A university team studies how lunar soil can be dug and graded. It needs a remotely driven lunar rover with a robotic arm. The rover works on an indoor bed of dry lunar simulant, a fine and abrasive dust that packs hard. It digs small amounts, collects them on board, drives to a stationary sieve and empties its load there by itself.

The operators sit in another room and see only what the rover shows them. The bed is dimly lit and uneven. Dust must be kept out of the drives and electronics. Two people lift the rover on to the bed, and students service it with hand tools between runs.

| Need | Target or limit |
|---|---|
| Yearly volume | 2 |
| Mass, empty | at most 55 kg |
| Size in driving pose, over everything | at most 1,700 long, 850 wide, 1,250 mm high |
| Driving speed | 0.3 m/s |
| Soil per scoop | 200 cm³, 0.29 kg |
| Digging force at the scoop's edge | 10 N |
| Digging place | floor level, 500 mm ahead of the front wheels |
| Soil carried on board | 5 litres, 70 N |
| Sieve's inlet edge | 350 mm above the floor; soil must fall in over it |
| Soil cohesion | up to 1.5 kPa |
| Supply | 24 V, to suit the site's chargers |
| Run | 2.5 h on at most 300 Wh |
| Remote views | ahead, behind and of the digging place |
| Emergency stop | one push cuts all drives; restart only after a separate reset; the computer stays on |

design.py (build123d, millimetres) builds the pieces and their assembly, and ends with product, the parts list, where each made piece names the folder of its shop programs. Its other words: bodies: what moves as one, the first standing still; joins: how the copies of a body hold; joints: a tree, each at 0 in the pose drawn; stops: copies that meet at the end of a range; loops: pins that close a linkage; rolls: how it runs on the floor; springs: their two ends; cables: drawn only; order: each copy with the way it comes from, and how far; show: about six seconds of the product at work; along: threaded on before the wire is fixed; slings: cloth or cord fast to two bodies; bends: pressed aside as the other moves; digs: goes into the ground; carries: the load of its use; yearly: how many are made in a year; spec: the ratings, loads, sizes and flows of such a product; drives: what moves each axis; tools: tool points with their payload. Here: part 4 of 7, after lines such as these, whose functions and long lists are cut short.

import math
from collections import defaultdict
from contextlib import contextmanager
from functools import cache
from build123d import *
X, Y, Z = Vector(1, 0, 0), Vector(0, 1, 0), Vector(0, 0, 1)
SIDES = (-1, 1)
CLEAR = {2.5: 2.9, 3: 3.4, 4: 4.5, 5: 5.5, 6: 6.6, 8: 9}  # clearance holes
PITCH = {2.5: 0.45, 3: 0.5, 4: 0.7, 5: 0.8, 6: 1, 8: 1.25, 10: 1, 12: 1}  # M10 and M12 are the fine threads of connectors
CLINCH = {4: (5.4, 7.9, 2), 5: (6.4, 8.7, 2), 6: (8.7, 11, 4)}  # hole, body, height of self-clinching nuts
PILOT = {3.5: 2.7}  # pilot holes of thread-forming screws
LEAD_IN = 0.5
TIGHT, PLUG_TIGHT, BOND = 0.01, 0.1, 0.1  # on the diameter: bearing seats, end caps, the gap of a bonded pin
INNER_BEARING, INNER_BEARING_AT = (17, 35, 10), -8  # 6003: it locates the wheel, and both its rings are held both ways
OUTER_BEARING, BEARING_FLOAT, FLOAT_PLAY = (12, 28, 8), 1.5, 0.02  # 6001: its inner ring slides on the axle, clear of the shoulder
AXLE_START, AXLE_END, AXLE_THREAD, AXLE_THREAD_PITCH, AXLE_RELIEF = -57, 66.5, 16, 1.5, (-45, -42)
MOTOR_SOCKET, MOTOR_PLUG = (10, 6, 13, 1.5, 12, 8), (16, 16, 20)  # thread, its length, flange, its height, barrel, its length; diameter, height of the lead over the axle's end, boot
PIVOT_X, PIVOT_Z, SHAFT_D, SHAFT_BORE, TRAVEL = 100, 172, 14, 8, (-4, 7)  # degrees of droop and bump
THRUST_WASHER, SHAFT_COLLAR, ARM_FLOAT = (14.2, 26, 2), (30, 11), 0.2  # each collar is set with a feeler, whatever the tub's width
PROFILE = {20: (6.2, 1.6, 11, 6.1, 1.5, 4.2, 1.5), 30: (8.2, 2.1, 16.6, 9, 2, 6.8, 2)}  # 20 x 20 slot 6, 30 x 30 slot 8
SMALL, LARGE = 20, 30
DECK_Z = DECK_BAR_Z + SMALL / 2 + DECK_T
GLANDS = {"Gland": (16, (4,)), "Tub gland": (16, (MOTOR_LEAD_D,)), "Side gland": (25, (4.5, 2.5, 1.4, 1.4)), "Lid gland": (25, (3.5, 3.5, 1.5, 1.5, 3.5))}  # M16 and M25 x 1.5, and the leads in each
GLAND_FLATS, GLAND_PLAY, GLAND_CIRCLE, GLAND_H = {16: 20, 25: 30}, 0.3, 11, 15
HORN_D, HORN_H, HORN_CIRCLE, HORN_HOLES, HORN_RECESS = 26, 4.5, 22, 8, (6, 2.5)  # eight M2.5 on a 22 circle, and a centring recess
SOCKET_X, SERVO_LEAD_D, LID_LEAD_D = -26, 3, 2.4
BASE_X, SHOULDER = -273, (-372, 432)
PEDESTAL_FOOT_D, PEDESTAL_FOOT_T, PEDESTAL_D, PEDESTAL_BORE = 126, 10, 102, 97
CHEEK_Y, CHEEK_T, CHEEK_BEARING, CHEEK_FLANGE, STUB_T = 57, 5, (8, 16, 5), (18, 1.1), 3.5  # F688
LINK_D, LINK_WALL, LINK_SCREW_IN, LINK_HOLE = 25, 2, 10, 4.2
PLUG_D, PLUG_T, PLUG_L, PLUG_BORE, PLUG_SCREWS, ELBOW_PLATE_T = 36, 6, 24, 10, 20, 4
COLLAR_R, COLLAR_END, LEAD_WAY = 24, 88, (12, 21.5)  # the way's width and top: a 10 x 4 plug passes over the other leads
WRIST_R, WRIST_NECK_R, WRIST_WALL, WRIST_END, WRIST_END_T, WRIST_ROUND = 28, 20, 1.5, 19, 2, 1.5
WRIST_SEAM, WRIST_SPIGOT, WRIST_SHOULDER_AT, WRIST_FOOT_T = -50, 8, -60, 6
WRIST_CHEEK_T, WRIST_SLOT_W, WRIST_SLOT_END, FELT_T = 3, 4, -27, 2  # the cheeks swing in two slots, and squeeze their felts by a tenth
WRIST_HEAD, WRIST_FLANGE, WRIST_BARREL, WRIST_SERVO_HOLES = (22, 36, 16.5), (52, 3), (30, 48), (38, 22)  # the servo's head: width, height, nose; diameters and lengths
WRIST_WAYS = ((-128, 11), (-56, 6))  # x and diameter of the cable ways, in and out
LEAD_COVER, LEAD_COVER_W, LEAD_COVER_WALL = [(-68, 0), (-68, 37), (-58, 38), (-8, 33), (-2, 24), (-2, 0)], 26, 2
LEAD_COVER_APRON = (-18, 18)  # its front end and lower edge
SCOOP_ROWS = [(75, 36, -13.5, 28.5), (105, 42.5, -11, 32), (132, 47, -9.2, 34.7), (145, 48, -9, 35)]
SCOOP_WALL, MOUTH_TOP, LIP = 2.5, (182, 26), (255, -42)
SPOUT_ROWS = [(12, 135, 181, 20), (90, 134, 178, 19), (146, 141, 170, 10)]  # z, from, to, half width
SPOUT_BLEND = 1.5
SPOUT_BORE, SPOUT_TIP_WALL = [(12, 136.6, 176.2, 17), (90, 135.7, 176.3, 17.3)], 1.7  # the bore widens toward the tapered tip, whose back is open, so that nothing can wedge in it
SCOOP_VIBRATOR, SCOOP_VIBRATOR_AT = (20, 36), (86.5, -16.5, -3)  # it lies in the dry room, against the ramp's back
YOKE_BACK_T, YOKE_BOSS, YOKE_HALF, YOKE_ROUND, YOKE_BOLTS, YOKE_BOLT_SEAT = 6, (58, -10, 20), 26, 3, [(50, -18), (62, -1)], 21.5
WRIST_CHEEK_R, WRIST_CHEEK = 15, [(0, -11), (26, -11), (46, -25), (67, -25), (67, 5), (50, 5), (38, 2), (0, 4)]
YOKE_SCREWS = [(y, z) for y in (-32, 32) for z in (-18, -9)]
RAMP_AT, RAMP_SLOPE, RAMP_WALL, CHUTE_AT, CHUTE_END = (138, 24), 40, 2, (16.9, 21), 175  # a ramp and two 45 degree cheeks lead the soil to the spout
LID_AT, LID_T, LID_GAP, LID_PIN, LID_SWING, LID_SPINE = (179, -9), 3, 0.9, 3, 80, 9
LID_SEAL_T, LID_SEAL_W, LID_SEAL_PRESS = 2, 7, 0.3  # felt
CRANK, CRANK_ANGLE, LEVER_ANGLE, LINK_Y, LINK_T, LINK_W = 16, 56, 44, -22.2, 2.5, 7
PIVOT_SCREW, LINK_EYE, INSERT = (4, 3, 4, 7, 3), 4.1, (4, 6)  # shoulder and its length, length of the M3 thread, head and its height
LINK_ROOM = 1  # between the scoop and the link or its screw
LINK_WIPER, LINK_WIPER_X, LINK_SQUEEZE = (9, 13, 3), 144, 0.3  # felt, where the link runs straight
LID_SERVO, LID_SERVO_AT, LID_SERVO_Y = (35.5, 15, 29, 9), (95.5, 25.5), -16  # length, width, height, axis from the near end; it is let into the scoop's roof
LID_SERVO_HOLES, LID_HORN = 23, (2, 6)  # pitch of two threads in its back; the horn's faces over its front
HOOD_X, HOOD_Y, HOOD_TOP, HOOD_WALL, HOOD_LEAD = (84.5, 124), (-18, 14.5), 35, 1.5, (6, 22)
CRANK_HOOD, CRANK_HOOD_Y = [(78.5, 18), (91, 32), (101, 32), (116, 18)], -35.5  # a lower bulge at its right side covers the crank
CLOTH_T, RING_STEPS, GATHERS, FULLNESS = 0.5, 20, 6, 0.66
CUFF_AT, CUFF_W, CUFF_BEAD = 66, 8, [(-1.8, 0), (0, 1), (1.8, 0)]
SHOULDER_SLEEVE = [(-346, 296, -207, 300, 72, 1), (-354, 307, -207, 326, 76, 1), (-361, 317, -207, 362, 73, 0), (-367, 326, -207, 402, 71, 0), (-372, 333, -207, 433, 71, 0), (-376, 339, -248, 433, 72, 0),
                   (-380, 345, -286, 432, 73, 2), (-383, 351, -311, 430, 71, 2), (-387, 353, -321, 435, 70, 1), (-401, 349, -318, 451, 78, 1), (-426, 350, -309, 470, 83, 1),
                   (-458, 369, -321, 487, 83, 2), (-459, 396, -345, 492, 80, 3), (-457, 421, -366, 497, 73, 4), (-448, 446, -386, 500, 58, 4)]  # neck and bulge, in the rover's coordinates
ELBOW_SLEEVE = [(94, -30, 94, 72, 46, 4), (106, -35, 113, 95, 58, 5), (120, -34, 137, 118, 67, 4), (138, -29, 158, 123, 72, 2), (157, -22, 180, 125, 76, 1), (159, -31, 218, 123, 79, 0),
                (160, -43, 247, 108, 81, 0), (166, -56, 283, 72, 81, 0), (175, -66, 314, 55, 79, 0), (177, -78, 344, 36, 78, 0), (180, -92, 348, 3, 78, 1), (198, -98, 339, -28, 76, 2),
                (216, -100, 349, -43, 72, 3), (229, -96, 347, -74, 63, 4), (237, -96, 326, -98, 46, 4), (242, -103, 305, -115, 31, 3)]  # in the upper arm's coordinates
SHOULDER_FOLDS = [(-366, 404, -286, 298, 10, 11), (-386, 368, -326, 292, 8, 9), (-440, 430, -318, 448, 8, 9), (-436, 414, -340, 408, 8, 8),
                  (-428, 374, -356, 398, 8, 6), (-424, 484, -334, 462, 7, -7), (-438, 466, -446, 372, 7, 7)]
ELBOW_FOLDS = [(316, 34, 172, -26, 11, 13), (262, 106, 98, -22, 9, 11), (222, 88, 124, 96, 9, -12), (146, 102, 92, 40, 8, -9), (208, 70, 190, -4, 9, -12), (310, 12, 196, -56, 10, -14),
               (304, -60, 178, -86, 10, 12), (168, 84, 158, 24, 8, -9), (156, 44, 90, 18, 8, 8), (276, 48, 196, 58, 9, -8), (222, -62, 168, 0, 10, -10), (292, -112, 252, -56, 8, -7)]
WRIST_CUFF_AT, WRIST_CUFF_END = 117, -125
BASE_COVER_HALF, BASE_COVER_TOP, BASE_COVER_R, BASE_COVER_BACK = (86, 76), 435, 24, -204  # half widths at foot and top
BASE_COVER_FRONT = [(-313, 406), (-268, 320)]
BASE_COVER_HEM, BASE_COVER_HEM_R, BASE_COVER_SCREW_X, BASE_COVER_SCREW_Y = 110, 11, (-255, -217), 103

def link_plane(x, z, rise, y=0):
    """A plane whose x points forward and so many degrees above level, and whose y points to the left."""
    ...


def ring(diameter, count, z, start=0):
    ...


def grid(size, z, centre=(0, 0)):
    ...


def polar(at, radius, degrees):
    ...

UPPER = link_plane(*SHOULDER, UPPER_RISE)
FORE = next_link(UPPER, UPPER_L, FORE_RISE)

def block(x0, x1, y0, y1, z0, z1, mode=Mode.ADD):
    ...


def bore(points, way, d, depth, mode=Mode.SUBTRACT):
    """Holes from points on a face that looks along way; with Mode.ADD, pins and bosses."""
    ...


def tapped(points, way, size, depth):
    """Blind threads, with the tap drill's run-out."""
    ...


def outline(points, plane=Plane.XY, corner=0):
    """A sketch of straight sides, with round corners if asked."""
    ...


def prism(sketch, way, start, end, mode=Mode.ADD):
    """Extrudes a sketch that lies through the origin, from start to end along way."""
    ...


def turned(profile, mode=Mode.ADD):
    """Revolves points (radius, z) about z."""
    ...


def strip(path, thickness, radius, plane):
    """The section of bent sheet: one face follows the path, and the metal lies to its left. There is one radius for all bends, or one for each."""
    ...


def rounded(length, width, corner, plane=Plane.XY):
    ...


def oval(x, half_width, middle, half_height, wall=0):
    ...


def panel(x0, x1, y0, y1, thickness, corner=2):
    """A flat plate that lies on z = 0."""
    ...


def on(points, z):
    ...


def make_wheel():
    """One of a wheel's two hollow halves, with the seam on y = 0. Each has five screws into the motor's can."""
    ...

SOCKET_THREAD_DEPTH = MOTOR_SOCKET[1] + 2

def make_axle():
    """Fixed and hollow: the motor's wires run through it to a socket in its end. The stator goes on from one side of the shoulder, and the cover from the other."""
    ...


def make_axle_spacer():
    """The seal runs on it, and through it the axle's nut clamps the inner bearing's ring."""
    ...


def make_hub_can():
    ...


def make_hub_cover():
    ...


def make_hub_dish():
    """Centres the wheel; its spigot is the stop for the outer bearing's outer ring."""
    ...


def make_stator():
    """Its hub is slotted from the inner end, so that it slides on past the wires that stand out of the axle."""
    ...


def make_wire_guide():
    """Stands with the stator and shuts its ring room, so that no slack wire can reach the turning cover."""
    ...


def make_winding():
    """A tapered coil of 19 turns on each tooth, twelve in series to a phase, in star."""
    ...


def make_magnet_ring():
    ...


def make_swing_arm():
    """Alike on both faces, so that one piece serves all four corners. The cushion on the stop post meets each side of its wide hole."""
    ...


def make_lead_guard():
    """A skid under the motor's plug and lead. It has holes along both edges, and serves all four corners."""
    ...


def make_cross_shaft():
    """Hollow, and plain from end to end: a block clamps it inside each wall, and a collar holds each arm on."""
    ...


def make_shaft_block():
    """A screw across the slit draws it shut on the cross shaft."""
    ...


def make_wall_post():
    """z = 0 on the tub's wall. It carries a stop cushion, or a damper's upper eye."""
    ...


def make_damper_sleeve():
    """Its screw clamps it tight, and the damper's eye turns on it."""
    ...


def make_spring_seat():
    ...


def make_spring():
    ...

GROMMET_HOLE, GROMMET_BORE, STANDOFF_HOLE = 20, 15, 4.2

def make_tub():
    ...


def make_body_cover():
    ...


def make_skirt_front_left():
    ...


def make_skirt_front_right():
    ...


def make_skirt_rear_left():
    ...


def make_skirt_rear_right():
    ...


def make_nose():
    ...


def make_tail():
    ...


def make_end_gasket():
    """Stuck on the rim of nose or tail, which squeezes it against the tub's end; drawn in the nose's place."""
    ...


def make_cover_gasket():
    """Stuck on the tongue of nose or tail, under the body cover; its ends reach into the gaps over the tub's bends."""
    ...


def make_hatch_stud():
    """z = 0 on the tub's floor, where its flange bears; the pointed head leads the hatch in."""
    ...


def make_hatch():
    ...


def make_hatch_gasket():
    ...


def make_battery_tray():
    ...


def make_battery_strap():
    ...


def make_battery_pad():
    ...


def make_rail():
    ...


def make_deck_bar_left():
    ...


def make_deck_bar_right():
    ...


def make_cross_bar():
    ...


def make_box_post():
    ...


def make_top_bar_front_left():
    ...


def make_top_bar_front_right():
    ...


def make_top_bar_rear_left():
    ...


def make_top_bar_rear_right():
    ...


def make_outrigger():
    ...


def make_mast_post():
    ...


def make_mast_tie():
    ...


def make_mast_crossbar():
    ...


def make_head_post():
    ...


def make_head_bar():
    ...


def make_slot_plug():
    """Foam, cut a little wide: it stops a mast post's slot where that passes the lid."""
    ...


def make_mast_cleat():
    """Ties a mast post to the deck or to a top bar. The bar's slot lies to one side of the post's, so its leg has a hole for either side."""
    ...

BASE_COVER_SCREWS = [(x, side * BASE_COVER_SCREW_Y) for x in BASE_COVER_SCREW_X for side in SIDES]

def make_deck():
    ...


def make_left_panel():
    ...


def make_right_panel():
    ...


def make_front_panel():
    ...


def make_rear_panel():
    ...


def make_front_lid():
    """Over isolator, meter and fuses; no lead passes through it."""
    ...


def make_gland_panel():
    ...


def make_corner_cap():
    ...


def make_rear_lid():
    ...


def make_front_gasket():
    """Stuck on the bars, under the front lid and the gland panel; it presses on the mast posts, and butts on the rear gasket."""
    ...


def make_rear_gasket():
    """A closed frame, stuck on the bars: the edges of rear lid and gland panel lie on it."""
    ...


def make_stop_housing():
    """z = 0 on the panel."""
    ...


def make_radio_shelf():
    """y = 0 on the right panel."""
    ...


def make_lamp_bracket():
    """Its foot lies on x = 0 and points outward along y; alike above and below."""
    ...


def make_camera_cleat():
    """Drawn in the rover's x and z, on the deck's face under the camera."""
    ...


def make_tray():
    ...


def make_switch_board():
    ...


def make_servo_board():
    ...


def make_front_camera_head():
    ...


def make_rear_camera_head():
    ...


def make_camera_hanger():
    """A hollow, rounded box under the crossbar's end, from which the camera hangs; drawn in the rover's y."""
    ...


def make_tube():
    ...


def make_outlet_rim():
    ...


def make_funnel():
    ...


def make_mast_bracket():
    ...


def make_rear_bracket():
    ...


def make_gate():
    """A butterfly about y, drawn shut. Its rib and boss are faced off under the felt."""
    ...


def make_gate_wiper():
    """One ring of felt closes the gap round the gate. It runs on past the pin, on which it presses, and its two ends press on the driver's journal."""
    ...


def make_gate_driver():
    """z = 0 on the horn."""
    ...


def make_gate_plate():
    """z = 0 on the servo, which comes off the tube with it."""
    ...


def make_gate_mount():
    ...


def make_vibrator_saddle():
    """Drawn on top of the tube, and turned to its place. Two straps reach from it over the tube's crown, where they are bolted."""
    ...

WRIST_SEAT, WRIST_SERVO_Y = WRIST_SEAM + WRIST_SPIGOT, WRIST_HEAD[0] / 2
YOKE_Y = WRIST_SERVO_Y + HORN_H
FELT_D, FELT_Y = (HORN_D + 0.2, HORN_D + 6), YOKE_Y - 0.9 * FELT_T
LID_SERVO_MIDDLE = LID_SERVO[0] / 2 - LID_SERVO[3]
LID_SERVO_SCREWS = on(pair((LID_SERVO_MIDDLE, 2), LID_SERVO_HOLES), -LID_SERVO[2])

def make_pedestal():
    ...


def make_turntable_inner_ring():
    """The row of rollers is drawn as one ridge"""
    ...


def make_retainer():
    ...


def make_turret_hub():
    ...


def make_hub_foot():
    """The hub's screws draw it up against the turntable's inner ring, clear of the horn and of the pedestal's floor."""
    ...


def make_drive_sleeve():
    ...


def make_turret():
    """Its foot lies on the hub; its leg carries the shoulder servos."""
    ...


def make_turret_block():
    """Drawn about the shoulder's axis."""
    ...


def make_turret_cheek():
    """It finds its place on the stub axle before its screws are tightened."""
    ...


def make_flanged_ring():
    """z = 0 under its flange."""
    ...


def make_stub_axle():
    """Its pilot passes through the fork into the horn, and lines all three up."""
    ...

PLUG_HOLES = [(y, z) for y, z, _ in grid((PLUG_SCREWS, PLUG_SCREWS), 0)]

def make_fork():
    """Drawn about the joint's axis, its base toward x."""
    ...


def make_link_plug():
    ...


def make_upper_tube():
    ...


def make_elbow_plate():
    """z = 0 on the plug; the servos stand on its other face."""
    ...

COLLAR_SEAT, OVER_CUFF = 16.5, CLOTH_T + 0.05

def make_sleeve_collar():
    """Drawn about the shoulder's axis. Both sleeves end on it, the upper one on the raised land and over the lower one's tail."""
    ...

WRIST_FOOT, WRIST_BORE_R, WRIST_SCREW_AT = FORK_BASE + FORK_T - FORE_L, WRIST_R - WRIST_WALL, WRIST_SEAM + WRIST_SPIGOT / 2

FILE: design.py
WRIST_SPIGOT_R, WRIST_SHOULDER_R = WRIST_BORE_R - 0.04, WRIST_R - WRIST_NECK_R - 1


def make_wrist_neck():
    """The forearm: a tube from the elbow's fork that swells, by a round shoulder, to the wrist's diameter."""
    with BuildPart() as neck:
        turned([(0, WRIST_FOOT), (WRIST_NECK_R, WRIST_FOOT), (WRIST_NECK_R, WRIST_SHOULDER_AT), (WRIST_R, WRIST_SHOULDER_AT), (WRIST_R, WRIST_SEAM),
                (WRIST_SPIGOT_R, WRIST_SEAM), (WRIST_SPIGOT_R, WRIST_SEAT - LEAD_IN), (WRIST_SPIGOT_R - LEAD_IN, WRIST_SEAT), (0, WRIST_SEAT)])
        fillet(neck.edges().filter_by(GeomType.CIRCLE).sort_by_distance((WRIST_R, 0, WRIST_SHOULDER_AT))[0], WRIST_SHOULDER_R)
        bore([(0, 0, WRIST_SEAT)], Z, 2 * (WRIST_NECK_R - WRIST_WALL), WRIST_SEAT - WRIST_FOOT - WRIST_FOOT_T)
        bore([(0, 0, WRIST_FOOT)], -Z, 2 * PLUG_BORE, WRIST_FOOT_T)
        bore(on(PLUG_HOLES, WRIST_FOOT), -Z, 3, WRIST_FOOT_T)
        tapped(grid(WRIST_SERVO_HOLES, WRIST_SEAT), Z, 3, 8)
        for z, d in (*WRIST_WAYS, (WRIST_SCREW_AT, 3)):
            bore([(0, WRIST_R, z)], Y, d, WRIST_R)
    return neck.part


def make_wrist_can():
    """It slides over the servo on to the neck's spigot. On top its slots run right through, to pass the raised cheeks."""
    with BuildPart() as can:
        bore([(0, 0, WRIST_END)], Z, 2 * WRIST_R, WRIST_END - WRIST_SEAM, Mode.ADD)
        fillet(can.edges().group_by(Axis.Z)[-1], WRIST_ROUND)
        bore([(0, 0, WRIST_SEAM)], -Z, 2 * WRIST_BORE_R, WRIST_END - WRIST_END_T - WRIST_SEAM)
        for side in SIDES:
            middle = side * (YOKE_Y + WRIST_CHEEK_T / 2)
            block(middle - WRIST_SLOT_W / 2, middle + WRIST_SLOT_W / 2, -WRIST_R, WRIST_R, WRIST_SLOT_END, WRIST_END, Mode.SUBTRACT)
            block(middle - WRIST_SLOT_W / 2, middle + WRIST_SLOT_W / 2, 0, WRIST_R, WRIST_SEAM, WRIST_END, Mode.SUBTRACT)
        bore([(0, WRIST_R, WRIST_SCREW_AT)], Y, CLEAR[3], WRIST_R)
    return can.part


LEAD_COVER_SEAT, LEAD_COVER_WAY = WRIST_R + 4, WRIST_R + 2


def make_lead_cover():
    """It sits astride the wrist, over the plug of the scoop's lead. Its apron closes the can's slots, and its screw holds the can."""
    half, wall, start = LEAD_COVER_W / 2, LEAD_COVER_WALL, LEAD_COVER[0][0]
    side_view = outline(LEAD_COVER, Plane.XZ, 4)
    room, (apron_to, apron_low) = offset(side_view, -wall), LEAD_COVER_APRON
    with BuildPart() as apron:
        bore([(apron_to, 0, 0)], X, 2 * WRIST_R + 3, apron_to - WRIST_SEAM + wall, Mode.ADD)
        split(bisect_by=Plane.XY.offset(apron_low))
    with BuildPart() as cover:
        prism(side_view, Y, -half, half)
        fillet(cover.faces().filter_by(Axis.Y).edges(), wall)
        add(apron.part)
        prism(room, Y, wall - half, half - wall, Mode.SUBTRACT)
        bore([(WRIST_SCREW_AT, 0, LEAD_COVER_SEAT + 4)], Z, 10, 12, Mode.ADD)
        bore([(WRIST_END, 0, 0)], X, 2 * WRIST_R, WRIST_END - WRIST_SHOULDER_AT - 1)
        bore([(start, 0, 0)], -X, 2 * WRIST_NECK_R + 2 * wall, WRIST_SHOULDER_AT - start)
        bore([(WRIST_SHOULDER_AT, 0, 0)], -X, WRIST_R + WRIST_NECK_R + wall, wall)
        bore([(WRIST_SCREW_AT, 0, LEAD_COVER_SEAT)], -Z, 6.5, 10)
        bore([(WRIST_SCREW_AT, 0, LEAD_COVER_SEAT)], Z, CLEAR[3], 10)
        prism(rounded(LID_LEAD_D + 0.2, 2 * LEAD_COVER_WAY + LID_LEAD_D, 1.2, Plane.YZ), X, start, start + wall, Mode.SUBTRACT)  # the lead leaves by a notch
    return cover.part


def make_felt_ring():
    return sleeve_of(*FELT_D, FELT_T)


# ---------------------------------------------------------------- scoop
SCOOP_BACK = SCOOP_ROWS[0][0]


def make_wrist_cheek():
    """Drawn flat, in the scoop's x and z."""
    with BuildPart() as cheek:
        with BuildSketch() as blank:
            Circle(WRIST_CHEEK_R)
            add(outline(WRIST_CHEEK))
            fillet([v for v in blank.vertices() if v.X > 0], 4)
        extrude(amount=WRIST_CHEEK_T)
        bore(ring(HORN_CIRCLE, HORN_HOLES, WRIST_CHEEK_T), Z, CLEAR[2.5], WRIST_CHEEK_T)
        bore(on(YOKE_BOLTS, WRIST_CHEEK_T), Z, LINK_HOLE, WRIST_CHEEK_T)
    return cheek.part


def make_yoke():
    """The knuckle on the scoop's back. The cheeks are let into it, and two bolts clamp them."""
    x, z, r = YOKE_BOSS
    face = SCOOP_BACK - YOKE_BACK_T
    with BuildPart() as yoke:
        bore([(x, YOKE_HALF, z)], Y, 2 * r, 2 * YOKE_HALF, Mode.ADD)
        fillet(yoke.edges().filter_by(GeomType.CIRCLE), YOKE_ROUND)
        split(bisect_by=Plane.YZ.offset(face), keep=Keep.BOTTOM)
        extrude(oval(SCOOP_BACK, *SCOOP_ROWS[0][1:], wall=-1), YOKE_BACK_T, dir=-X)
        for side in SIDES:
            block(0, face - 1, side * (YOKE_Y - BOND), side * (YOKE_Y + WRIST_CHEEK_T + BOND), z - r, z + r, Mode.SUBTRACT)
            bore([(px, side * YOKE_HALF, pz) for px, pz in YOKE_BOLTS], Y * side, 8 if side > 0 else 11, YOKE_HALF - YOKE_BOLT_SEAT)
        bore([(px, YOKE_HALF, pz) for px, pz in YOKE_BOLTS], Y, LINK_HOLE, 2 * YOKE_HALF)
        bore([(SCOOP_BACK, y, z) for y, z in YOKE_SCREWS], X, 4, YOKE_BACK_T)
    return yoke.part


def scoop_body(wall):
    with BuildPart() as body:
        loft([oval(*row, wall) for row in SCOOP_ROWS])
        extrude(oval(*SCOOP_ROWS[-1], wall), LIP[0] + 5 - SCOOP_ROWS[-1][0])
    return body.part


def spout(rows, corner):
    with BuildPart() as body:
        loft([rounded(x1 - x0, 2 * half, corner, Plane.XY.offset(z).shift_origin(((x0 + x1) / 2, 0, z))) for z, x0, x1, half in rows], ruled=True)
    return body.part


LID_PIN_Y, LID_PIN_L, PIVOT_Y = SCOOP_ROWS[-1][1] + 3, 16, LID_SERVO_Y - LID_HORN[1]  # the shoulder screws seat on horn and lever at that y
LID_SERVO_BED, LID_SERVO_POCKET = LID_SERVO_AT[1] - LID_SERVO[1] / 2, LID_SERVO[0] / 2 + 0.2
LINK_ENDS = [polar(LID_SERVO_AT, CRANK, -CRANK_ANGLE), polar(LID_AT, CRANK, LEVER_ANGLE)]
LINK_L, LINK_WAY = math.dist(*LINK_ENDS), Vector(LINK_ENDS[1][0] - LINK_ENDS[0][0], 0, LINK_ENDS[1][1] - LINK_ENDS[0][1]).normalized()
LINK_TOP = LINK_ENDS[0][1] + LINK_W / 2 + (CRANK_HOOD[-1][0] - HOOD_WALL - LINK_ENDS[0][0]) * LINK_WAY.Z / LINK_WAY.X  # where it passes under the roof, with the lid open
LINK_WIPER_AT = Vector(LINK_WIPER_X, LINK_Y - LINK_T / 2, LINK_ENDS[0][1] + (LINK_WIPER_X - LINK_ENDS[0][0]) * LINK_WAY.Z / LINK_WAY.X)


def ramp(wall):
    """The side view of what lies behind the ramp's face, or behind its wall."""
    x, z = RAMP_AT[0] - wall / math.sin(math.radians(RAMP_SLOPE)), RAMP_AT[1]
    return outline([(x, z), (0, z), (0, z - x * math.tan(math.radians(RAMP_SLOPE)))], Plane.XZ)


def chute(side, y, z, low):
    """The end view of a cheek that falls outward at 45 degrees from that edge, down to low."""
    return outline([(side * y, 30), (side * y, z), (side * (y + z - low), low), (side * 60, low), (side * 60, 30)], Plane.YZ)


def scoop_rooms():
    """The soil's room, and the dry room behind the ramp, in which the lid's crank works."""
    inside, (wide, high, thick), (x, y, z) = scoop_body(SCOOP_WALL), LINK_WIPER, LINK_WIPER_AT
    _, shoulder, _, head, height = PIVOT_SCREW
    with BuildPart() as soil:
        add(inside)
        prism(ramp(0), Y, -60, 60, Mode.SUBTRACT)
        for side in SIDES:
            prism(chute(side, *CHUTE_AT, LID_AT[1] + LID_T + LID_SEAL_T + 0.5), X, 0, CHUTE_END, Mode.SUBTRACT)  # clear of the open lid's felt
        prism(chute(-1, CHUTE_AT[0], z - high / 2 - 1.5, -35), X, 0, x + thick / 2, Mode.SUBTRACT)  # bulkhead for the link
        block(x - thick / 2, x + thick, y - wide / 2, y + wide / 2, z - high / 2, z + high / 2)  # seat of its wiper
        block(LID_AT[0] - CRANK, CHUTE_END, LINK_Y, PIVOT_Y - shoulder - height - LINK_ROOM, LID_AT[1], LID_AT[1] + CRANK + head / 2 + LINK_ROOM)  # the lever's screw swings through a notch in the cheek
    with BuildPart() as behind:
        prism(ramp(RAMP_WALL), Y, -60, 60)
        block(LID_SERVO_AT[0] + LID_SERVO_MIDDLE + LID_SERVO_POCKET, RAMP_AT[0], LID_SERVO_Y, 60, 0, RAMP_AT[1], Mode.SUBTRACT)  # the cradle's front post stands on the ramp
    with BuildPart() as dry:
        add(behind.part)
        block(LID_SERVO_AT[0], x - thick / 2 - 1.5, y - wide / 2, y + wide / 2, z - LINK_W / 2 - 1.5, RAMP_AT[1])
        block(LID_SERVO_AT[0], x, y - LINK_T / 2 - 0.7, y + LINK_T / 2 + 0.7, z - LINK_W / 2 - 0.8, z + LINK_W / 2 + 1.7)
        add(inside, mode=Mode.INTERSECT)
    with BuildPart() as cradle:
        (d, length), (at, start, level) = SCOOP_VIBRATOR, SCOOP_VIBRATOR_AT
        block(at, at + 2 * d, start + 4, start + length - 4, level - d, level + d / 2 + 1.5)
        bore([(at, start, level)], -Y, d + BOND, length)
    with BuildPart() as rooms:
        add([soil.part, dry.part - cradle.part])
        bore([(SCOOP_BACK + 13, y, z) for y, z in YOKE_SCREWS], X, 10, 13)
    return rooms.part


def make_scoop():
    """Fills through its slanted mouth; turned over, it pours through the spout."""
    outside, rooms, pipe = scoop_body(0), scoop_rooms(), spout(SPOUT_ROWS, 3.5)
    way = [spout(SPOUT_BORE, 1.8), spout([(z, SPOUT_ROWS[1][1] - 4, x1 - SPOUT_TIP_WALL, half - SPOUT_TIP_WALL) for z, _, x1, half in SPOUT_ROWS[1:]], 1.8)]
    middle, pocket, back, bed = LID_SERVO_AT[0] + LID_SERVO_MIDDLE, LID_SERVO_POCKET, LID_SERVO_Y + LID_SERVO[2], LID_SERVO_BED
    with BuildPart() as scoop:
        add(outside)
        add(pipe)
        fillet(new_edges(outside, pipe, combined=scoop.part), SPOUT_BLEND)
        for side in SIDES:
            bore([(LID_AT[0], side * LID_PIN_Y, LID_AT[1])], Y * side, 10, 5, Mode.ADD)
        add(rooms, mode=Mode.SUBTRACT)
        add(way, mode=Mode.SUBTRACT)
        prism(outline([MOUTH_TOP, LIP, (LIP[0], -50), (LIP[0] + 20, -50), (LIP[0] + 20, 40), (MOUTH_TOP[0], 40)], Plane.XZ), Y, -60, 60, Mode.SUBTRACT)  # the slant bevels the lip
        bore([(SCOOP_BACK, y, z) for y, z in YOKE_SCREWS], -X, PILOT[3.5], 11)
        bore([(LID_AT[0], LID_PIN_Y, LID_AT[1])], Y, LID_PIN + BOND, 2 * LID_PIN_Y)
        bore([(LINK_ENDS[1][0], -LID_PIN_Y, LINK_ENDS[1][1])], -Y, 5, 12)  # for the key of the link's screw, ahead of the shut lid
        block(middle - pocket + 2, middle + pocket + 5, LID_SERVO_Y + 1, back - 0.5, bed - 2.5, bed)  # bed for the lid's servo, from roof to ramp
        block(middle - pocket, middle + pocket, LID_SERVO_Y - 0.2, back + 0.2, bed, HOOD_TOP, Mode.SUBTRACT)
        block(CRANK_HOOD[0][0] + HOOD_WALL, CRANK_HOOD[-1][0] - HOOD_WALL, LID_SERVO_Y, CRANK_HOOD_Y + HOOD_WALL, 5, HOOD_TOP, Mode.SUBTRACT)  # the crank's way into the dry room
        block(LID_SERVO_AT[0], HOOD_X[1], LINK_Y + LINK_ROOM, LINK_Y - LINK_T - LINK_ROOM, LINK_ENDS[0][1], LINK_TOP + LINK_ROOM, Mode.SUBTRACT)  # the roof is relieved over the link
        bore([(middle - pocket - 1, HOOD_LEAD[0], bed + 1)], Z, 3, 8)  # for the vibrator's lead
    return scoop.part


def make_servo_hood():
    """Screwed to the servo and bedded on the scoop in silicone, which also closes the notch round the lead."""
    roof, low, (lead_y, lead_z), wall = scoop_body(-BOND), SCOOP_ROWS[-1][2], HOOD_LEAD, HOOD_WALL
    bulge = outline([(CRANK_HOOD[0][0], low), *CRANK_HOOD, (CRANK_HOOD[-1][0], low)], Plane.XZ, 4)
    room = offset(bulge, -wall)
    with BuildPart() as hood:
        block(*HOOD_X, *HOOD_Y, low, HOOD_TOP)
        chamfer(hood.edges().group_by(Axis.Z)[-1], 0.8)
        prism(bulge, Y, CRANK_HOOD_Y, HOOD_Y[0] + 2 * wall + 1)
        block(HOOD_X[0] + wall, HOOD_X[1] - wall, HOOD_Y[0] + wall, HOOD_Y[1] - wall, low, HOOD_TOP - wall, Mode.SUBTRACT)
        prism(room, Y, CRANK_HOOD_Y + wall, HOOD_Y[0] + wall + 1, Mode.SUBTRACT)
        add(roof, mode=Mode.SUBTRACT)
        bore([(LID_SERVO_AT[0] + x, HOOD_Y[1], LID_SERVO_AT[1] + z) for x, z, _ in LID_SERVO_SCREWS], Y, CLEAR[2.5], wall)
        block(HOOD_X[0], HOOD_X[0] + wall, lead_y - 1.4, lead_y + 1.4, 0, lead_z + 2, Mode.SUBTRACT)
    return hood.part


def make_link_wiper():
    wide, high, thick = LINK_WIPER
    with BuildPart() as wiper:
        panel(-wide / 2, wide / 2, -high / 2, high / 2, thick, 0.5)
        extrude(rounded(LINK_T - LINK_SQUEEZE, LINK_W - LINK_SQUEEZE, 0.3), thick, mode=Mode.SUBTRACT)
    return wiper.part


def bore_section(height, less):
    """The scoop's inside where a plane of the shut lid, so high over its axis, cuts it; made smaller by so much."""
    _, half_width, _, half_height = SCOOP_ROWS[-1]
    swing = math.radians(LID_SWING)
    with BuildSketch() as sketch:
        with Locations((-height / math.tan(swing), 0)):
            Ellipse((half_height - SCOOP_WALL - less) / math.sin(swing), half_width - SCOOP_WALL - less)
    return sketch.sketch


def make_lid():
    """A butterfly about y, drawn open. Its plate lies to one side of the axis, so that the seal runs unbroken past both pins."""
    across, pin = SCOOP_ROWS[-1][1] - SCOOP_WALL - LID_GAP + 0.1, polar((0, 0), CRANK, LEVER_ANGLE)
    with BuildPart() as lid:
        bore([(0, across, 0)], Y, LID_SPINE, 2 * across, Mode.ADD)
        split(bisect_by=Plane.XY.offset(LID_T), keep=Keep.BOTTOM)
        extrude(bore_section(LID_T / 2, LID_GAP), LID_T)
        prism(outline([(-4, 0), (16, 0), (pin[0] + 4.5, pin[1] + 4.5), (pin[0] - 4.5, pin[1] + 4.5)], Plane.XZ, 1), Y, PIVOT_Y, PIVOT_Y + 10)
        bore([(pin[0], PIVOT_Y, pin[1])], -Y, INSERT[0], INSERT[1] + 1.5)
        for side in SIDES:
            bore([(0, side * LID_PIN_Y, 0)], Y * side, LID_PIN + 0.3, LID_PIN_L + 1)
    return lid.part


def make_lid_seal():
    """Felt, on the lid's inner face: shut, it presses on the scoop all round."""
    with BuildPart() as seal:
        extrude(bore_section(LID_T + LID_SEAL_T / 2, -LID_SEAL_PRESS), LID_SEAL_T)
        extrude(bore_section(LID_T + LID_SEAL_T / 2, LID_SEAL_W - LID_SEAL_PRESS), LID_SEAL_T, mode=Mode.SUBTRACT)
    return seal.part


def make_pivot_screw():
    """z = 0 where its shoulder seats."""
    d, shoulder, length, head, height = PIVOT_SCREW
    with BuildPart() as screw:
        turned([(0, -length), (1.2, -length), (1.5, 0.3 - length), (1.5, 0), (d / 2, 0), (d / 2, shoulder), (head / 2, shoulder), (head / 2, shoulder + height), (0, shoulder + height)])
        with BuildSketch(Plane.XY.offset(shoulder + height)):
            RegularPolygon(1, 6, major_radius=False)
        extrude(amount=-1.5, mode=Mode.SUBTRACT)
    return screw.part


def make_lid_link():
    with BuildPart() as link:
        with BuildSketch():
            with Locations((LINK_L / 2, 0)):
                SlotCenterToCenter(LINK_L, LINK_W)
        extrude(amount=LINK_T)
        bore([(x, 0, LINK_T) for x in (0, LINK_L)], Z, LINK_EYE, LINK_T)
    return link.part


# ---------------------------------------------------------------- sleeves
# Each is a straight bag of coated cloth: two flat panels, sewn inside out along both edges, hemmed and turned. Both necks are as wide as the bag, and ties gather them.
# The panels are drawn as they hang on the arm, with seam allowances, hems and the finest gathers left out
# Rings of points make a net, which the cloth follows as a smooth skin that touches the middle of each side.
RING_ANGLES, CORNER = [0, *(math.pi * (k + 0.5) / RING_STEPS for k in range(RING_STEPS)), math.pi], 1 / math.cos(math.pi / 2 / RING_STEPS)


def cuff(plane, x, radius, slant=lambda point: point):
    return [slant(plane.from_local_coords((x, 0, -r * math.cos(a)))) + Y * r * math.sin(a) for a in RING_ANGLES for r in [radius * CORNER if 0 < a < math.pi else radius]]


def cut_off(way, height):
    """Slides points along way until they lie at that z."""
    return lambda point: point + way * ((height - point.Z) / way.Z)


def fold_height(point, fold):
    x0, z0, x1, z1, width, height = fold
    line, to_point = Vector(x1 - x0, 0, z1 - z0), point - Vector(x0, 0, z0)
    along, across = to_point.dot(line) / line.length ** 2, to_point.cross(line).Y / line.length
    return height * math.exp(-(across / width) ** 2 - (2.3 * (along - 0.5)) ** 4)


def hanging(rows):
    """Rings of full section, with the gathers of loose cloth."""
    share = lambda a: 0.45 * (1 - math.cos(a)) + 0.1 * a / math.pi
    return [[Vector(xa + (xb - xa) * share(a), (half + gather * math.sin(2 * GATHERS * a + i / 2)) * round(math.sin(a), 9) ** FULLNESS, za + (zb - za) * share(a)) for a in RING_ANGLES]
            for i, (xa, za, xb, zb, half, gather) in enumerate(rows)]


def softened(rows):
    """Twice as many rows, with the corners between them cut."""
    return [rows[0], *([p + (q - p) * share for p, q in zip(a, b)] for a, b in zip(rows, rows[1:]) for share in (0.25, 0.75)), rows[-1]]


def draped(first, rows, folds, last):
    """A bag between two cuffs. Its folds run out toward cuffs and seams."""
    rings = softened(first + hanging(rows) + last)
    loose = softened([[0]] * len(first) + [[1 / row[4]] for row in rows] + [[0]] * len(last))
    return [[p + Y * p.Y * share * sum(fold_height(p, fold) for fold in folds) for p in points] for points, (share,) in zip(rings, loose)]


def shoulder_sleeve_rings():
    foot, bead = link_plane(BASE_X, DECK_Z, 90), CUFF_AT + CUFF_W
    tail = cut_off(UPPER.x_dir, cuff(UPPER, bead + 5, COLLAR_R)[-1].Z)
    collar = [cuff(UPPER, bead + x, COLLAR_R + 1.3 * up) for x, up in [(-CUFF_W - 1, 0), (-3, 0), *CUFF_BEAD, (3, 0)]]
    return draped([cuff(foot, x, PEDESTAL_FOOT_D / 2) for x in (1, PEDESTAL_FOOT_T + 3)], SHOULDER_SLEEVE, SHOULDER_FOLDS, [*collar, cuff(UPPER, 0, COLLAR_R, tail)])


FORE_IN_UPPER = Plane(UPPER.location.inverse() * FORE.location)


def elbow_sleeve_rings():
    neck = [cuff(FORE_IN_UPPER, WRIST_CUFF_AT + x, WRIST_NECK_R) for x in (-1, 3)]
    return draped([cuff(Plane.XY, x, COLLAR_R + OVER_CUFF) for x in (COLLAR_END - CUFF_W, COLLAR_END - 2, COLLAR_END + 1)], ELBOW_SLEEVE, ELBOW_FOLDS,
                  [*neck, cuff(FORE_IN_UPPER, 0, WRIST_NECK_R, cut_off(FORE_IN_UPPER.x_dir, WRIST_CUFF_END))])


def spans(points):
    """A row of points as arcs of three, each tangent to the next."""
    meets = [points[0], *((a + b) / 2 for a, b in zip(points[1:-2], points[2:-1])), points[-1]]
    return list(zip(meets, points[1:-1], meets[1:]))


def between(inner, outer):
    """The smooth solid between two like nets of points."""
    patches = [patch for net in (inner, outer) for column in zip(*map(spans, net)) for patch in zip(*map(spans, zip(*column)))]
    rims = [(net[0], net[-1], [row[0] for row in net], [row[-1] for row in net]) for net in (inner, outer)]
    patches += [patch for a, b in zip(*rims) for patch in zip(spans(a), spans(b))]
    return Solid(Shell([Face.make_bezier_surface([list(row) for row in patch]) for patch in patches])).fix()


@cache
def cloth_panel(rings_of):
    """The half of a bag that lies toward y."""
    rings = rings_of()

    def heading(row, k):
        return sum(((b - a).normalized() for a, b in zip(row[max(k - 1, 0):k + 1], row[max(k, 1):k + 2])), Vector())

    def outward(i, k):
        along, around = heading([points[k] for points in rings], i), heading(rings[i], k) if 0 < k <= RING_STEPS else Y * (-1 if k else 1)
        return along.cross(around).normalized() * CLOTH_T

    sign = math.copysign(1, outward(0, RING_STEPS // 2).Y)
    outer = [[p + outward(i, k) * sign for k, p in enumerate(points)] for i, points in enumerate(rings)]
    outer[-1] = [cut_off(rings[-1][0] - rings[-2][0], rings[-1][0].Z)(p) for p in outer[-1]]
    with BuildPart() as cloth:
        add(between(rings, outer), clean=False)
    return cloth.part


def base_cover_section(hem):
    foot, top = BASE_COVER_HALF
    right = [(top, BASE_COVER_TOP), (foot, DECK_Z)] + [(hem, DECK_Z)] * bool(hem)
    return [(-y, z) for y, z in right[::-1]] + right


def make_base_cover():
    """One flat panel, laid over the top and hemmed outward on the deck."""
    (high_x, _), (low_x, _) = BASE_COVER_FRONT
    with BuildPart() as cover:
        prism(strip(base_cover_section(BASE_COVER_HEM), CLOTH_T, (BASE_COVER_HEM_R, BASE_COVER_R, BASE_COVER_R, BASE_COVER_HEM_R), Plane.YZ), X, high_x, BASE_COVER_BACK)
        prism(outline([*BASE_COVER_FRONT, (low_x, DECK_Z - 1), (high_x, DECK_Z - 1)], Plane.XZ), Y, -BASE_COVER_HEM, BASE_COVER_HEM, Mode.SUBTRACT)
        bore(on(BASE_COVER_SCREWS, DECK_Z), -Z, CLEAR[4], CLOTH_T)
    return cover.part


def make_base_cover_back():
    with BuildPart() as back:
        prism(outline(base_cover_section(0), Plane.YZ), X, BASE_COVER_BACK - CLOTH_T, BASE_COVER_BACK)
        fillet(back.edges().filter_by(Axis.X).group_by(Axis.Z)[-1], BASE_COVER_R)
    return back.part


def make_shoulder_sleeve_left():
    return cloth_panel(shoulder_sleeve_rings).mirror(Plane.XZ)


def make_shoulder_sleeve_right():
    return cloth_panel(shoulder_sleeve_rings)


def make_elbow_sleeve_left():
    return cloth_panel(elbow_sleeve_rings)


def make_elbow_sleeve_right():
    return cloth_panel(elbow_sleeve_rings).mirror(Plane.XZ)


TIE_W, TIE_T, TAPE_T = 4.8, 1.2, 0.8


def over_cloth(radius):
    return radius + CLOTH_T


def tie_head(inside, tail):
    block(-3.5, 3.5, inside + 0.6, inside + 5, 0, TIE_W)
    if tail:
        block(-TIE_T / 2, TIE_T / 2, inside + 5, inside + 5 + tail, 0, TIE_W)


def make_tie(inside, tail):
    with BuildPart() as tie:
        turned([(inside, 0), (inside + TIE_T, 0), (inside + TIE_T, TIE_W), (inside, TIE_W)])
        tie_head(inside, tail)
    return tie.part


def make_bar_tie():
    corner = PROFILE[LARGE][6]
    with BuildPart() as tie:
        extrude(rounded(LARGE + 2 * TIE_T, LARGE + 2 * TIE_T, corner + TIE_T) - rounded(LARGE, LARGE, corner), TIE_W)
        tie_head(LARGE / 2, 0)
    return tie.part


def make_wrist_tape():
    """Wound over the cuff and on to the neck; drawn along the forearm."""
    over, step, end = over_cloth(WRIST_NECK_R), WRIST_CUFF_AT + 15.5, WRIST_CUFF_AT + 20
    with BuildPart() as tape:
        turned([(over, WRIST_CUFF_AT + 1), (over + TAPE_T, WRIST_CUFF_AT + 1), (over + TAPE_T, end), (WRIST_NECK_R + 0.02, end), (WRIST_NECK_R + 0.02, step), (over, step)])
    return tape.part


# ---------------------------------------------------------------- standard parts
# Screw heads: diameter, height, key
HEADS = {
    "ISO4762": {2.5: (4.5, 2.5, 2), 3: (5.5, 3, 2.5), 4: (7, 4, 3), 5: (8.5, 5, 4), 6: (10, 6, 5), 8: (13, 8, 6)},
    "ISO7380": {2.5: (4.7, 1.3, 1.5), 3: (5.7, 1.65, 2), 4: (7.6, 2.2, 2.5), 5: (9.5, 2.75, 3), 6: (10.5, 3.3, 4), 6.35: (11, 3.3, 4), 8: (14, 4.4, 5)},
    "ISO10642": {3: (6.72, 1.86, 2), 5: (11.2, 3.1, 3), 6: (13.44, 3.72, 4)},
    "ISO4026": {6: (6, 0, 3)},
    "TAPPING": {3.5: (6.6, 2.9, 2.4)},
}


def make_screw(standard, d, length):
    head, height, key = HEADS[standard][d]
    r, tip = d / 2, (0.8 * d, 0.1 * d) if standard == "TAPPING" else (0.12 * d, 0.38 * d)
    crown = {"ISO4762": [(r, 0), (head / 2, 0), (head / 2, height * 0.9), (head * 0.45, height)], "ISO10642": [(r, -height), (head / 2, 0)], "ISO4026": [(r, 0)]}.get(
        standard, [(r, 0), (head / 2, 0), (head / 2, height * 0.2), (head * 0.4, height * 0.68), (head * 0.24, height)])
    top = crown[-1][1]
    with BuildPart() as screw:
        turned([(0, -length), (tip[1], -length), (r, tip[0] - length), *crown, (0, top)])
        with BuildSketch(Plane.XY.offset(top)):
            RegularPolygon(key / 2, 6, major_radius=False)
        extrude(amount=-max(height * 0.6, 1 if height else 3), mode=Mode.SUBTRACT)
    return screw.part


def make_nut(thread, flats, height, collar=0):
    with BuildPart() as nut:
        with BuildSketch():
            RegularPolygon(flats / 2, 6, major_radius=False)
        extrude(amount=height)
        if collar:
            bore([(0, 0, height + collar)], Z, flats * 0.93, collar, Mode.ADD)
        bore([(0, 0, height + collar)], Z, thread, height + collar)
    return nut.part


def sleeve_of(inside, outside, length):
    """Washers, bearing rings, standoffs and pins, standing on z = 0."""
    with BuildPart() as part:
        turned([(inside / 2, 0), (outside / 2, 0), (outside / 2, length), (inside / 2, length)])
    return part.part


def bearing_ring(size, outer):
    inside, outside, width = size
    split = inside + 0.32 * (outside - inside)
    return sleeve_of(split + 0.5, outside, width) if outer else sleeve_of(inside, split, width)


def make_circlip(size, way):
    """As it sits in its groove; way is 1 on a shaft and -1 in a bore."""
    groove_d, _, thickness, back, lug, hole, gap = size
    seat = groove_d / 2
    turn = math.degrees(math.asin((gap + lug) / 2 / (seat + way * lug / 2)))
    eyes = [polar((0, 0), seat + way * (lug / 2 + 0.1), side * turn - 90) for side in SIDES]
    with BuildPart() as clip:
        with BuildSketch():
            for (y, r), mode in zip([(way * 0.2 * back, seat + way * 0.8 * back), (0, seat)][::way], (Mode.ADD, Mode.SUBTRACT)):  # it thins toward its lugs
                with Locations((0, y)):
                    Circle(r, mode=mode)
            Polygon((0, 0), *[polar((0, 0), groove_d, side * turn - 90) for side in SIDES], align=None, mode=Mode.SUBTRACT)
            with Locations(*eyes):
                Circle(lug / 2)
                Circle(hole / 2, mode=Mode.SUBTRACT)
        extrude(amount=thickness)
    return clip.part


def make_shaft_collar():
    # Its clamp screw is drawn as one with it
    d, width = SHAFT_COLLAR
    screw = (d + SHAFT_D) / 4
    with BuildPart() as collar:
        add(sleeve_of(SHAFT_D, d, width))
        block(0, d, -0.8, 0.8, 0, width, Mode.SUBTRACT)
        bore([(screw, d / 2, width / 2)], Y, 7.5, d / 2 - 4)
        bore([(screw, 8, width / 2)], Y, 7, 4, Mode.ADD)
        bore([(screw, 4, width / 2)], Y, 4, 8, Mode.ADD)
    return collar.part


def make_clinch_nut(thread):
    hole, body, height = CLINCH[thread]
    with BuildPart() as nut:
        turned([(thread / 2, -0.9), (hole / 2, -0.9), (hole / 2, 0), (body / 2, 0), (body / 2, height), (thread / 2, height)])
    return nut.part


def make_grommet(sheet, clear):
    # Where several leads share one, sealing putty fills the rest of its bore; the putty is left out
    """The sheet lies from z = 0 down."""
    hole, way = GROMMET_HOLE / 2, clear / 2
    with BuildPart() as grommet:
        turned([(way, 2), (hole + 2.5, 2), (hole + 2.5, 0), (hole, 0), (hole, -sheet), (hole + 1, -sheet), (hole - 0.5, -sheet - 2), (way, -sheet - 2)])
    return grommet.part


def gland_ways(name):
    leads = GLANDS[name][1]
    return ring(GLAND_CIRCLE * (len(leads) > 1), len(leads), GLAND_H)


def make_gland(name):
    """Two halves that close round a slit rubber insert, which has a hole for each lead; z = 0 on the panel."""
    # Body and insert are drawn as one
    size, leads = GLANDS[name]
    r = size / 2
    with BuildPart() as gland:
        turned([(r - 3, 5), (r - 3, -9), (r, -9), (r, 0), (r + 1, 0), (r + 1, GLAND_H - 3), (r - 1, GLAND_H), (0, GLAND_H), (0, 5)])
        with BuildSketch():
            RegularPolygon(GLAND_FLATS[size] / 2, 6, major_radius=False)
            Circle(r, mode=Mode.SUBTRACT)
        extrude(amount=5)
        for d, at in zip(leads, gland_ways(name)):
            bore([at], Z, d, GLAND_H - 5)
    return gland.part


# ---------------------------------------------------------------- pieces
BLACK, BLACK_METAL, PAINT, SILVER, RED = "#141416 plastic", "#17171a anodised", "#1b1c1f paint", "aluminium", "#a01418 anodised"
MACHINED, SHEET, EXTRUDED = "aluminium 6061-T6", "aluminium 5052-H32", "aluminium 6063-T6"
pieces, makers = {}, {}


def thread(d, start, end, male=False, pitch=None):
    return {"male": male, "d": d, "pitch": pitch or PITCH[d], "from": list(start), "to": list(end)}


def threads(d, points, way, depth):
    return [thread(d, p, Vector(p) - way * depth) for p in points]


def made(name, maker, material, finish, **more):
    pieces[name], makers[name] = {"folder": maker.__name__[len("make_"):], "material": material, "finish": finish, **more}, maker


def bought(name, maker, sold_as=None, material=None, finish=None, grams=None, **more):
    given = {"bought": sold_as or name, "material": material, "finish": finish, "grams": grams, **more}
    pieces[name], makers[name] = {key: value for key, value in given.items() if value is not None}, maker


def bearing(name, size, sold_as):
    bought(f"{name} inner ring", lambda: bearing_ring(size, False), sold_as)
    bought(f"{name} outer ring", lambda: bearing_ring(size, True), sold_as)


made("Wheel", make_wheel, "PA12", "#ddd6c2 plastic")

made("Axle", make_axle, "stainless steel 303", "stainless steel", threads=[thread(AXLE_THREAD, (0, 0, AXLE_START), (0, 0, AXLE_RELIEF[0]), True, AXLE_THREAD_PITCH),
                                                                            *threads(MOTOR_SOCKET[0], [(0, 0, AXLE_START)], -Z, SOCKET_THREAD_DEPTH)])
made("Axle spacer", make_axle_spacer, "stainless steel 303", "stainless steel")
made("Wire guide", make_wire_guide, "PA12", BLACK)
made("Hub can", make_hub_can, MACHINED, RED)
made("Hub cover", make_hub_cover, MACHINED, RED)
made("Hub dish", make_hub_dish, MACHINED, RED)
made("Swing arm", make_swing_arm, MACHINED, BLACK_METAL)
made("Cross shaft", make_cross_shaft, "alloy steel 42CrMo4", "blackened steel")
made("Shaft block", make_shaft_block, MACHINED, SILVER)
made("Wall post", make_wall_post, MACHINED, BLACK_METAL)
made("Damper sleeve", make_damper_sleeve, "stainless steel 303", "stainless steel")
made("Lead guard", make_lead_guard, SHEET, BLACK_METAL)
made("Spring", make_spring, "spring steel", PAINT)
made("Spring seat", make_spring_seat, "acetal (POM)", BLACK)
made("Tub", make_tub, SHEET, PAINT)
made("Body cover", make_body_cover, SHEET, PAINT)
made("Skirt front left", make_skirt_front_left, "PA12", BLACK)
made("Skirt front right", make_skirt_front_right, "PA12", BLACK)
made("Skirt rear left", make_skirt_rear_left, "PA12", BLACK)
made("Skirt rear right", make_skirt_rear_right, "PA12", BLACK)
made("Nose", make_nose, "PA12", BLACK)
made("Tail", make_tail, "PA12", BLACK)
made("End gasket", make_end_gasket, "foam", "black foam")
made("Cover gasket", make_cover_gasket, "foam", "black foam")
made("Hatch", make_hatch, SHEET, BLACK_METAL)
made("Hatch stud", make_hatch_stud, "stainless steel 303", "stainless steel")
made("Hatch gasket", make_hatch_gasket, "foam", "black foam")
made("Battery tray", make_battery_tray, SHEET, SILVER)
made("Battery strap", make_battery_strap, SHEET, SILVER)
made("Battery pad", make_battery_pad, "foam", "black foam")
made("Rail", make_rail, MACHINED, SILVER)
made("Deck bar left", make_deck_bar_left, EXTRUDED, BLACK_METAL)
made("Deck bar right", make_deck_bar_right, EXTRUDED, BLACK_METAL)
made("Cross bar", make_cross_bar, EXTRUDED, BLACK_METAL)
made("Box post", make_box_post, EXTRUDED, BLACK_METAL)
made("Top bar front left", make_top_bar_front_left, EXTRUDED, BLACK_METAL)
made("Top bar front right", make_top_bar_front_right, EXTRUDED, BLACK_METAL)
made("Top bar rear left", make_top_bar_rear_left, EXTRUDED, BLACK_METAL)
made("Top bar rear right", make_top_bar_rear_right, EXTRUDED, BLACK_METAL)
made("Outrigger", make_outrigger, EXTRUDED, BLACK_METAL)
made("Mast post", make_mast_post, EXTRUDED, BLACK_METAL)
made("Mast tie", make_mast_tie, EXTRUDED, SILVER)
made("Mast crossbar", make_mast_crossbar, EXTRUDED, BLACK_METAL)
made("Head post", make_head_post, EXTRUDED, BLACK_METAL)
made("Head bar", make_head_bar, EXTRUDED, BLACK_METAL)
made("Mast cleat", make_mast_cleat, SHEET, SILVER)
made("Deck", make_deck, SHEET, BLACK_METAL)
made("Left panel", make_left_panel, "acrylic", BLACK)
made("Right panel", make_right_panel, "acrylic", BLACK)
made("Front panel", make_front_panel, "acrylic", BLACK)
made("Rear panel", make_rear_panel, "acrylic", BLACK)
made("Front lid", make_front_lid, "acrylic", BLACK)
made("Gland panel", make_gland_panel, "acrylic", BLACK)
made("Corner cap", make_corner_cap, "acrylic", BLACK)
made("Rear lid", make_rear_lid, "acrylic", BLACK)
made("Front gasket", make_front_gasket, "foam", "black foam")
made("Rear gasket", make_rear_gasket, "foam", "black foam")
made("Slot plug", make_slot_plug, "foam", "black foam")
made("Stop housing", make_stop_housing, "PA12", BLACK)
made("Radio shelf", make_radio_shelf, SHEET, BLACK_METAL)
made("Lamp bracket", make_lamp_bracket, SHEET, BLACK_METAL)
made("Camera cleat", make_camera_cleat, SHEET, BLACK_METAL)
made("Tray", make_tray, SHEET, SILVER)
made("Switch board", make_switch_board, "FR4", "green plastic")
made("Servo board", make_servo_board, "FR4", "green plastic")
made("Front camera head", make_front_camera_head, "PA12", BLACK)
made("Rear camera head", make_rear_camera_head, "PA12", BLACK)
made("Camera hanger", make_camera_hanger, "PA12", BLACK)
made("Tube", make_tube, "PVC", "#24262c plastic")
made("Funnel", make_funnel, "PA12", BLACK)
made("Outlet rim", make_outlet_rim, "PA12", BLACK)
made("Mast bracket", make_mast_bracket, "PA12", BLACK)
made("Rear bracket", make_rear_bracket, "PA12", BLACK)
made("Gate", make_gate, "PA12", BLACK)
made("Gate wiper", make_gate_wiper, "felt", "grey felt")
made("Gate plate", make_gate_plate, SHEET, BLACK_METAL)
made("Gate driver", make_gate_driver, "PA12", BLACK)
made("Gate mount", make_gate_mount, "PA12", BLACK)
made("Vibrator saddle", make_vibrator_saddle, "PA12", BLACK)
made("Pedestal", make_pedestal, MACHINED, BLACK_METAL)
made("Retainer", make_retainer, "stainless steel 304", "stainless steel")
made("Turret hub", make_turret_hub, MACHINED, SILVER)
made("Hub foot", make_hub_foot, "stainless steel 303", "stainless steel")
made("Drive sleeve", make_drive_sleeve, "stainless steel 303", "stainless steel")
made("Turret", make_turret, SHEET, SILVER)
made("Turret block", make_turret_block, MACHINED, SILVER)
made("Turret cheek", make_turret_cheek, MACHINED, SILVER)
made("Stub axle", make_stub_axle, "stainless steel 303", "stainless steel")
made("Fork", make_fork, SHEET, SILVER)
made("Link plug", make_link_plug, MACHINED, SILVER)
made("Upper tube", make_upper_tube, MACHINED, SILVER)
made("Elbow plate", make_elbow_plate, MACHINED, SILVER)
made("Sleeve collar", make_sleeve_collar, "PA12", BLACK)
made("Wrist neck", make_wrist_neck, MACHINED, "polished aluminium")
made("Wrist can", make_wrist_can, MACHINED, "polished aluminium")
made("Wrist cheek", make_wrist_cheek, SHEET, BLACK_METAL)
made("Lead cover", make_lead_cover, "PA12", BLACK)
made("Felt ring", make_felt_ring, "felt", "grey felt")
made("Yoke", make_yoke, "PA12", "#2a2a2c plastic")
made("Scoop", make_scoop, "PA12", "#333335 plastic")
made("Servo hood", make_servo_hood, "PA12", BLACK)
made("Lid", make_lid, "PA12", BLACK)
made("Lid seal", make_lid_seal, "felt", "grey felt")
made("Lid link", make_lid_link, "phosphor bronze", "bronze")
made("Link wiper", make_link_wiper, "felt", "grey felt")
made("Shoulder sleeve left", make_shoulder_sleeve_left, "fabric", "#d9d5c8 fabric")
made("Shoulder sleeve right", make_shoulder_sleeve_right, "fabric", "#d9d5c8 fabric")
made("Base cover", make_base_cover, "fabric", "#8a887c fabric")
made("Base cover back", make_base_cover_back, "fabric", "#8a887c fabric")
made("Elbow sleeve left", make_elbow_sleeve_left, "fabric", "#d9d5c8 fabric")
made("Elbow sleeve right", make_elbow_sleeve_right, "fabric", "#d9d5c8 fabric")

# At 24 V a hub motor runs free at 153 rpm, and gives its rated 10 N m up to 110 rpm (115 W). The drivers hold it to 25 rpm, or 0.3 m/s.
HUB_MOTOR = "frameless outer-rotor brushless motor 106 x 40, 24 V 115 W, 10 N m at 110 rpm rated, 16 N m peak, 1.5 N m/A, 1.0 ohm, Hall sensors"
bought("Stator", make_stator, HUB_MOTOR, "electrical steel", "steel", 1000)
bought("Winding", make_winding, HUB_MOTOR, "copper", "copper", 405)
bought("Magnet ring", make_magnet_ring, HUB_MOTOR, "steel and NdFeB", "nickel", 385)
bearing("Inner hub bearing", INNER_BEARING, "BEARING 6003")
bearing("Outer hub bearing", OUTER_BEARING, "BEARING 6001")
FLANGED_BEARING = "flanged ball bearing F688 ZZ, 8 x 16 x 5"
bought("Shoulder bearing inner ring", lambda: bearing_ring(CHEEK_BEARING, False), FLANGED_BEARING, "bearing steel", "ground steel", 1.4)
bought("Shoulder bearing outer ring", make_flanged_ring, FLANGED_BEARING, "bearing steel", "ground steel", 3.2)
CROSSED_ROLLERS = "crossed roller bearing 40 x 65 x 10, split outer ring, 10.6 kN"
bought("Turntable bearing inner ring", make_turntable_inner_ring, CROSSED_ROLLERS, "bearing steel", "ground steel", 67.3)
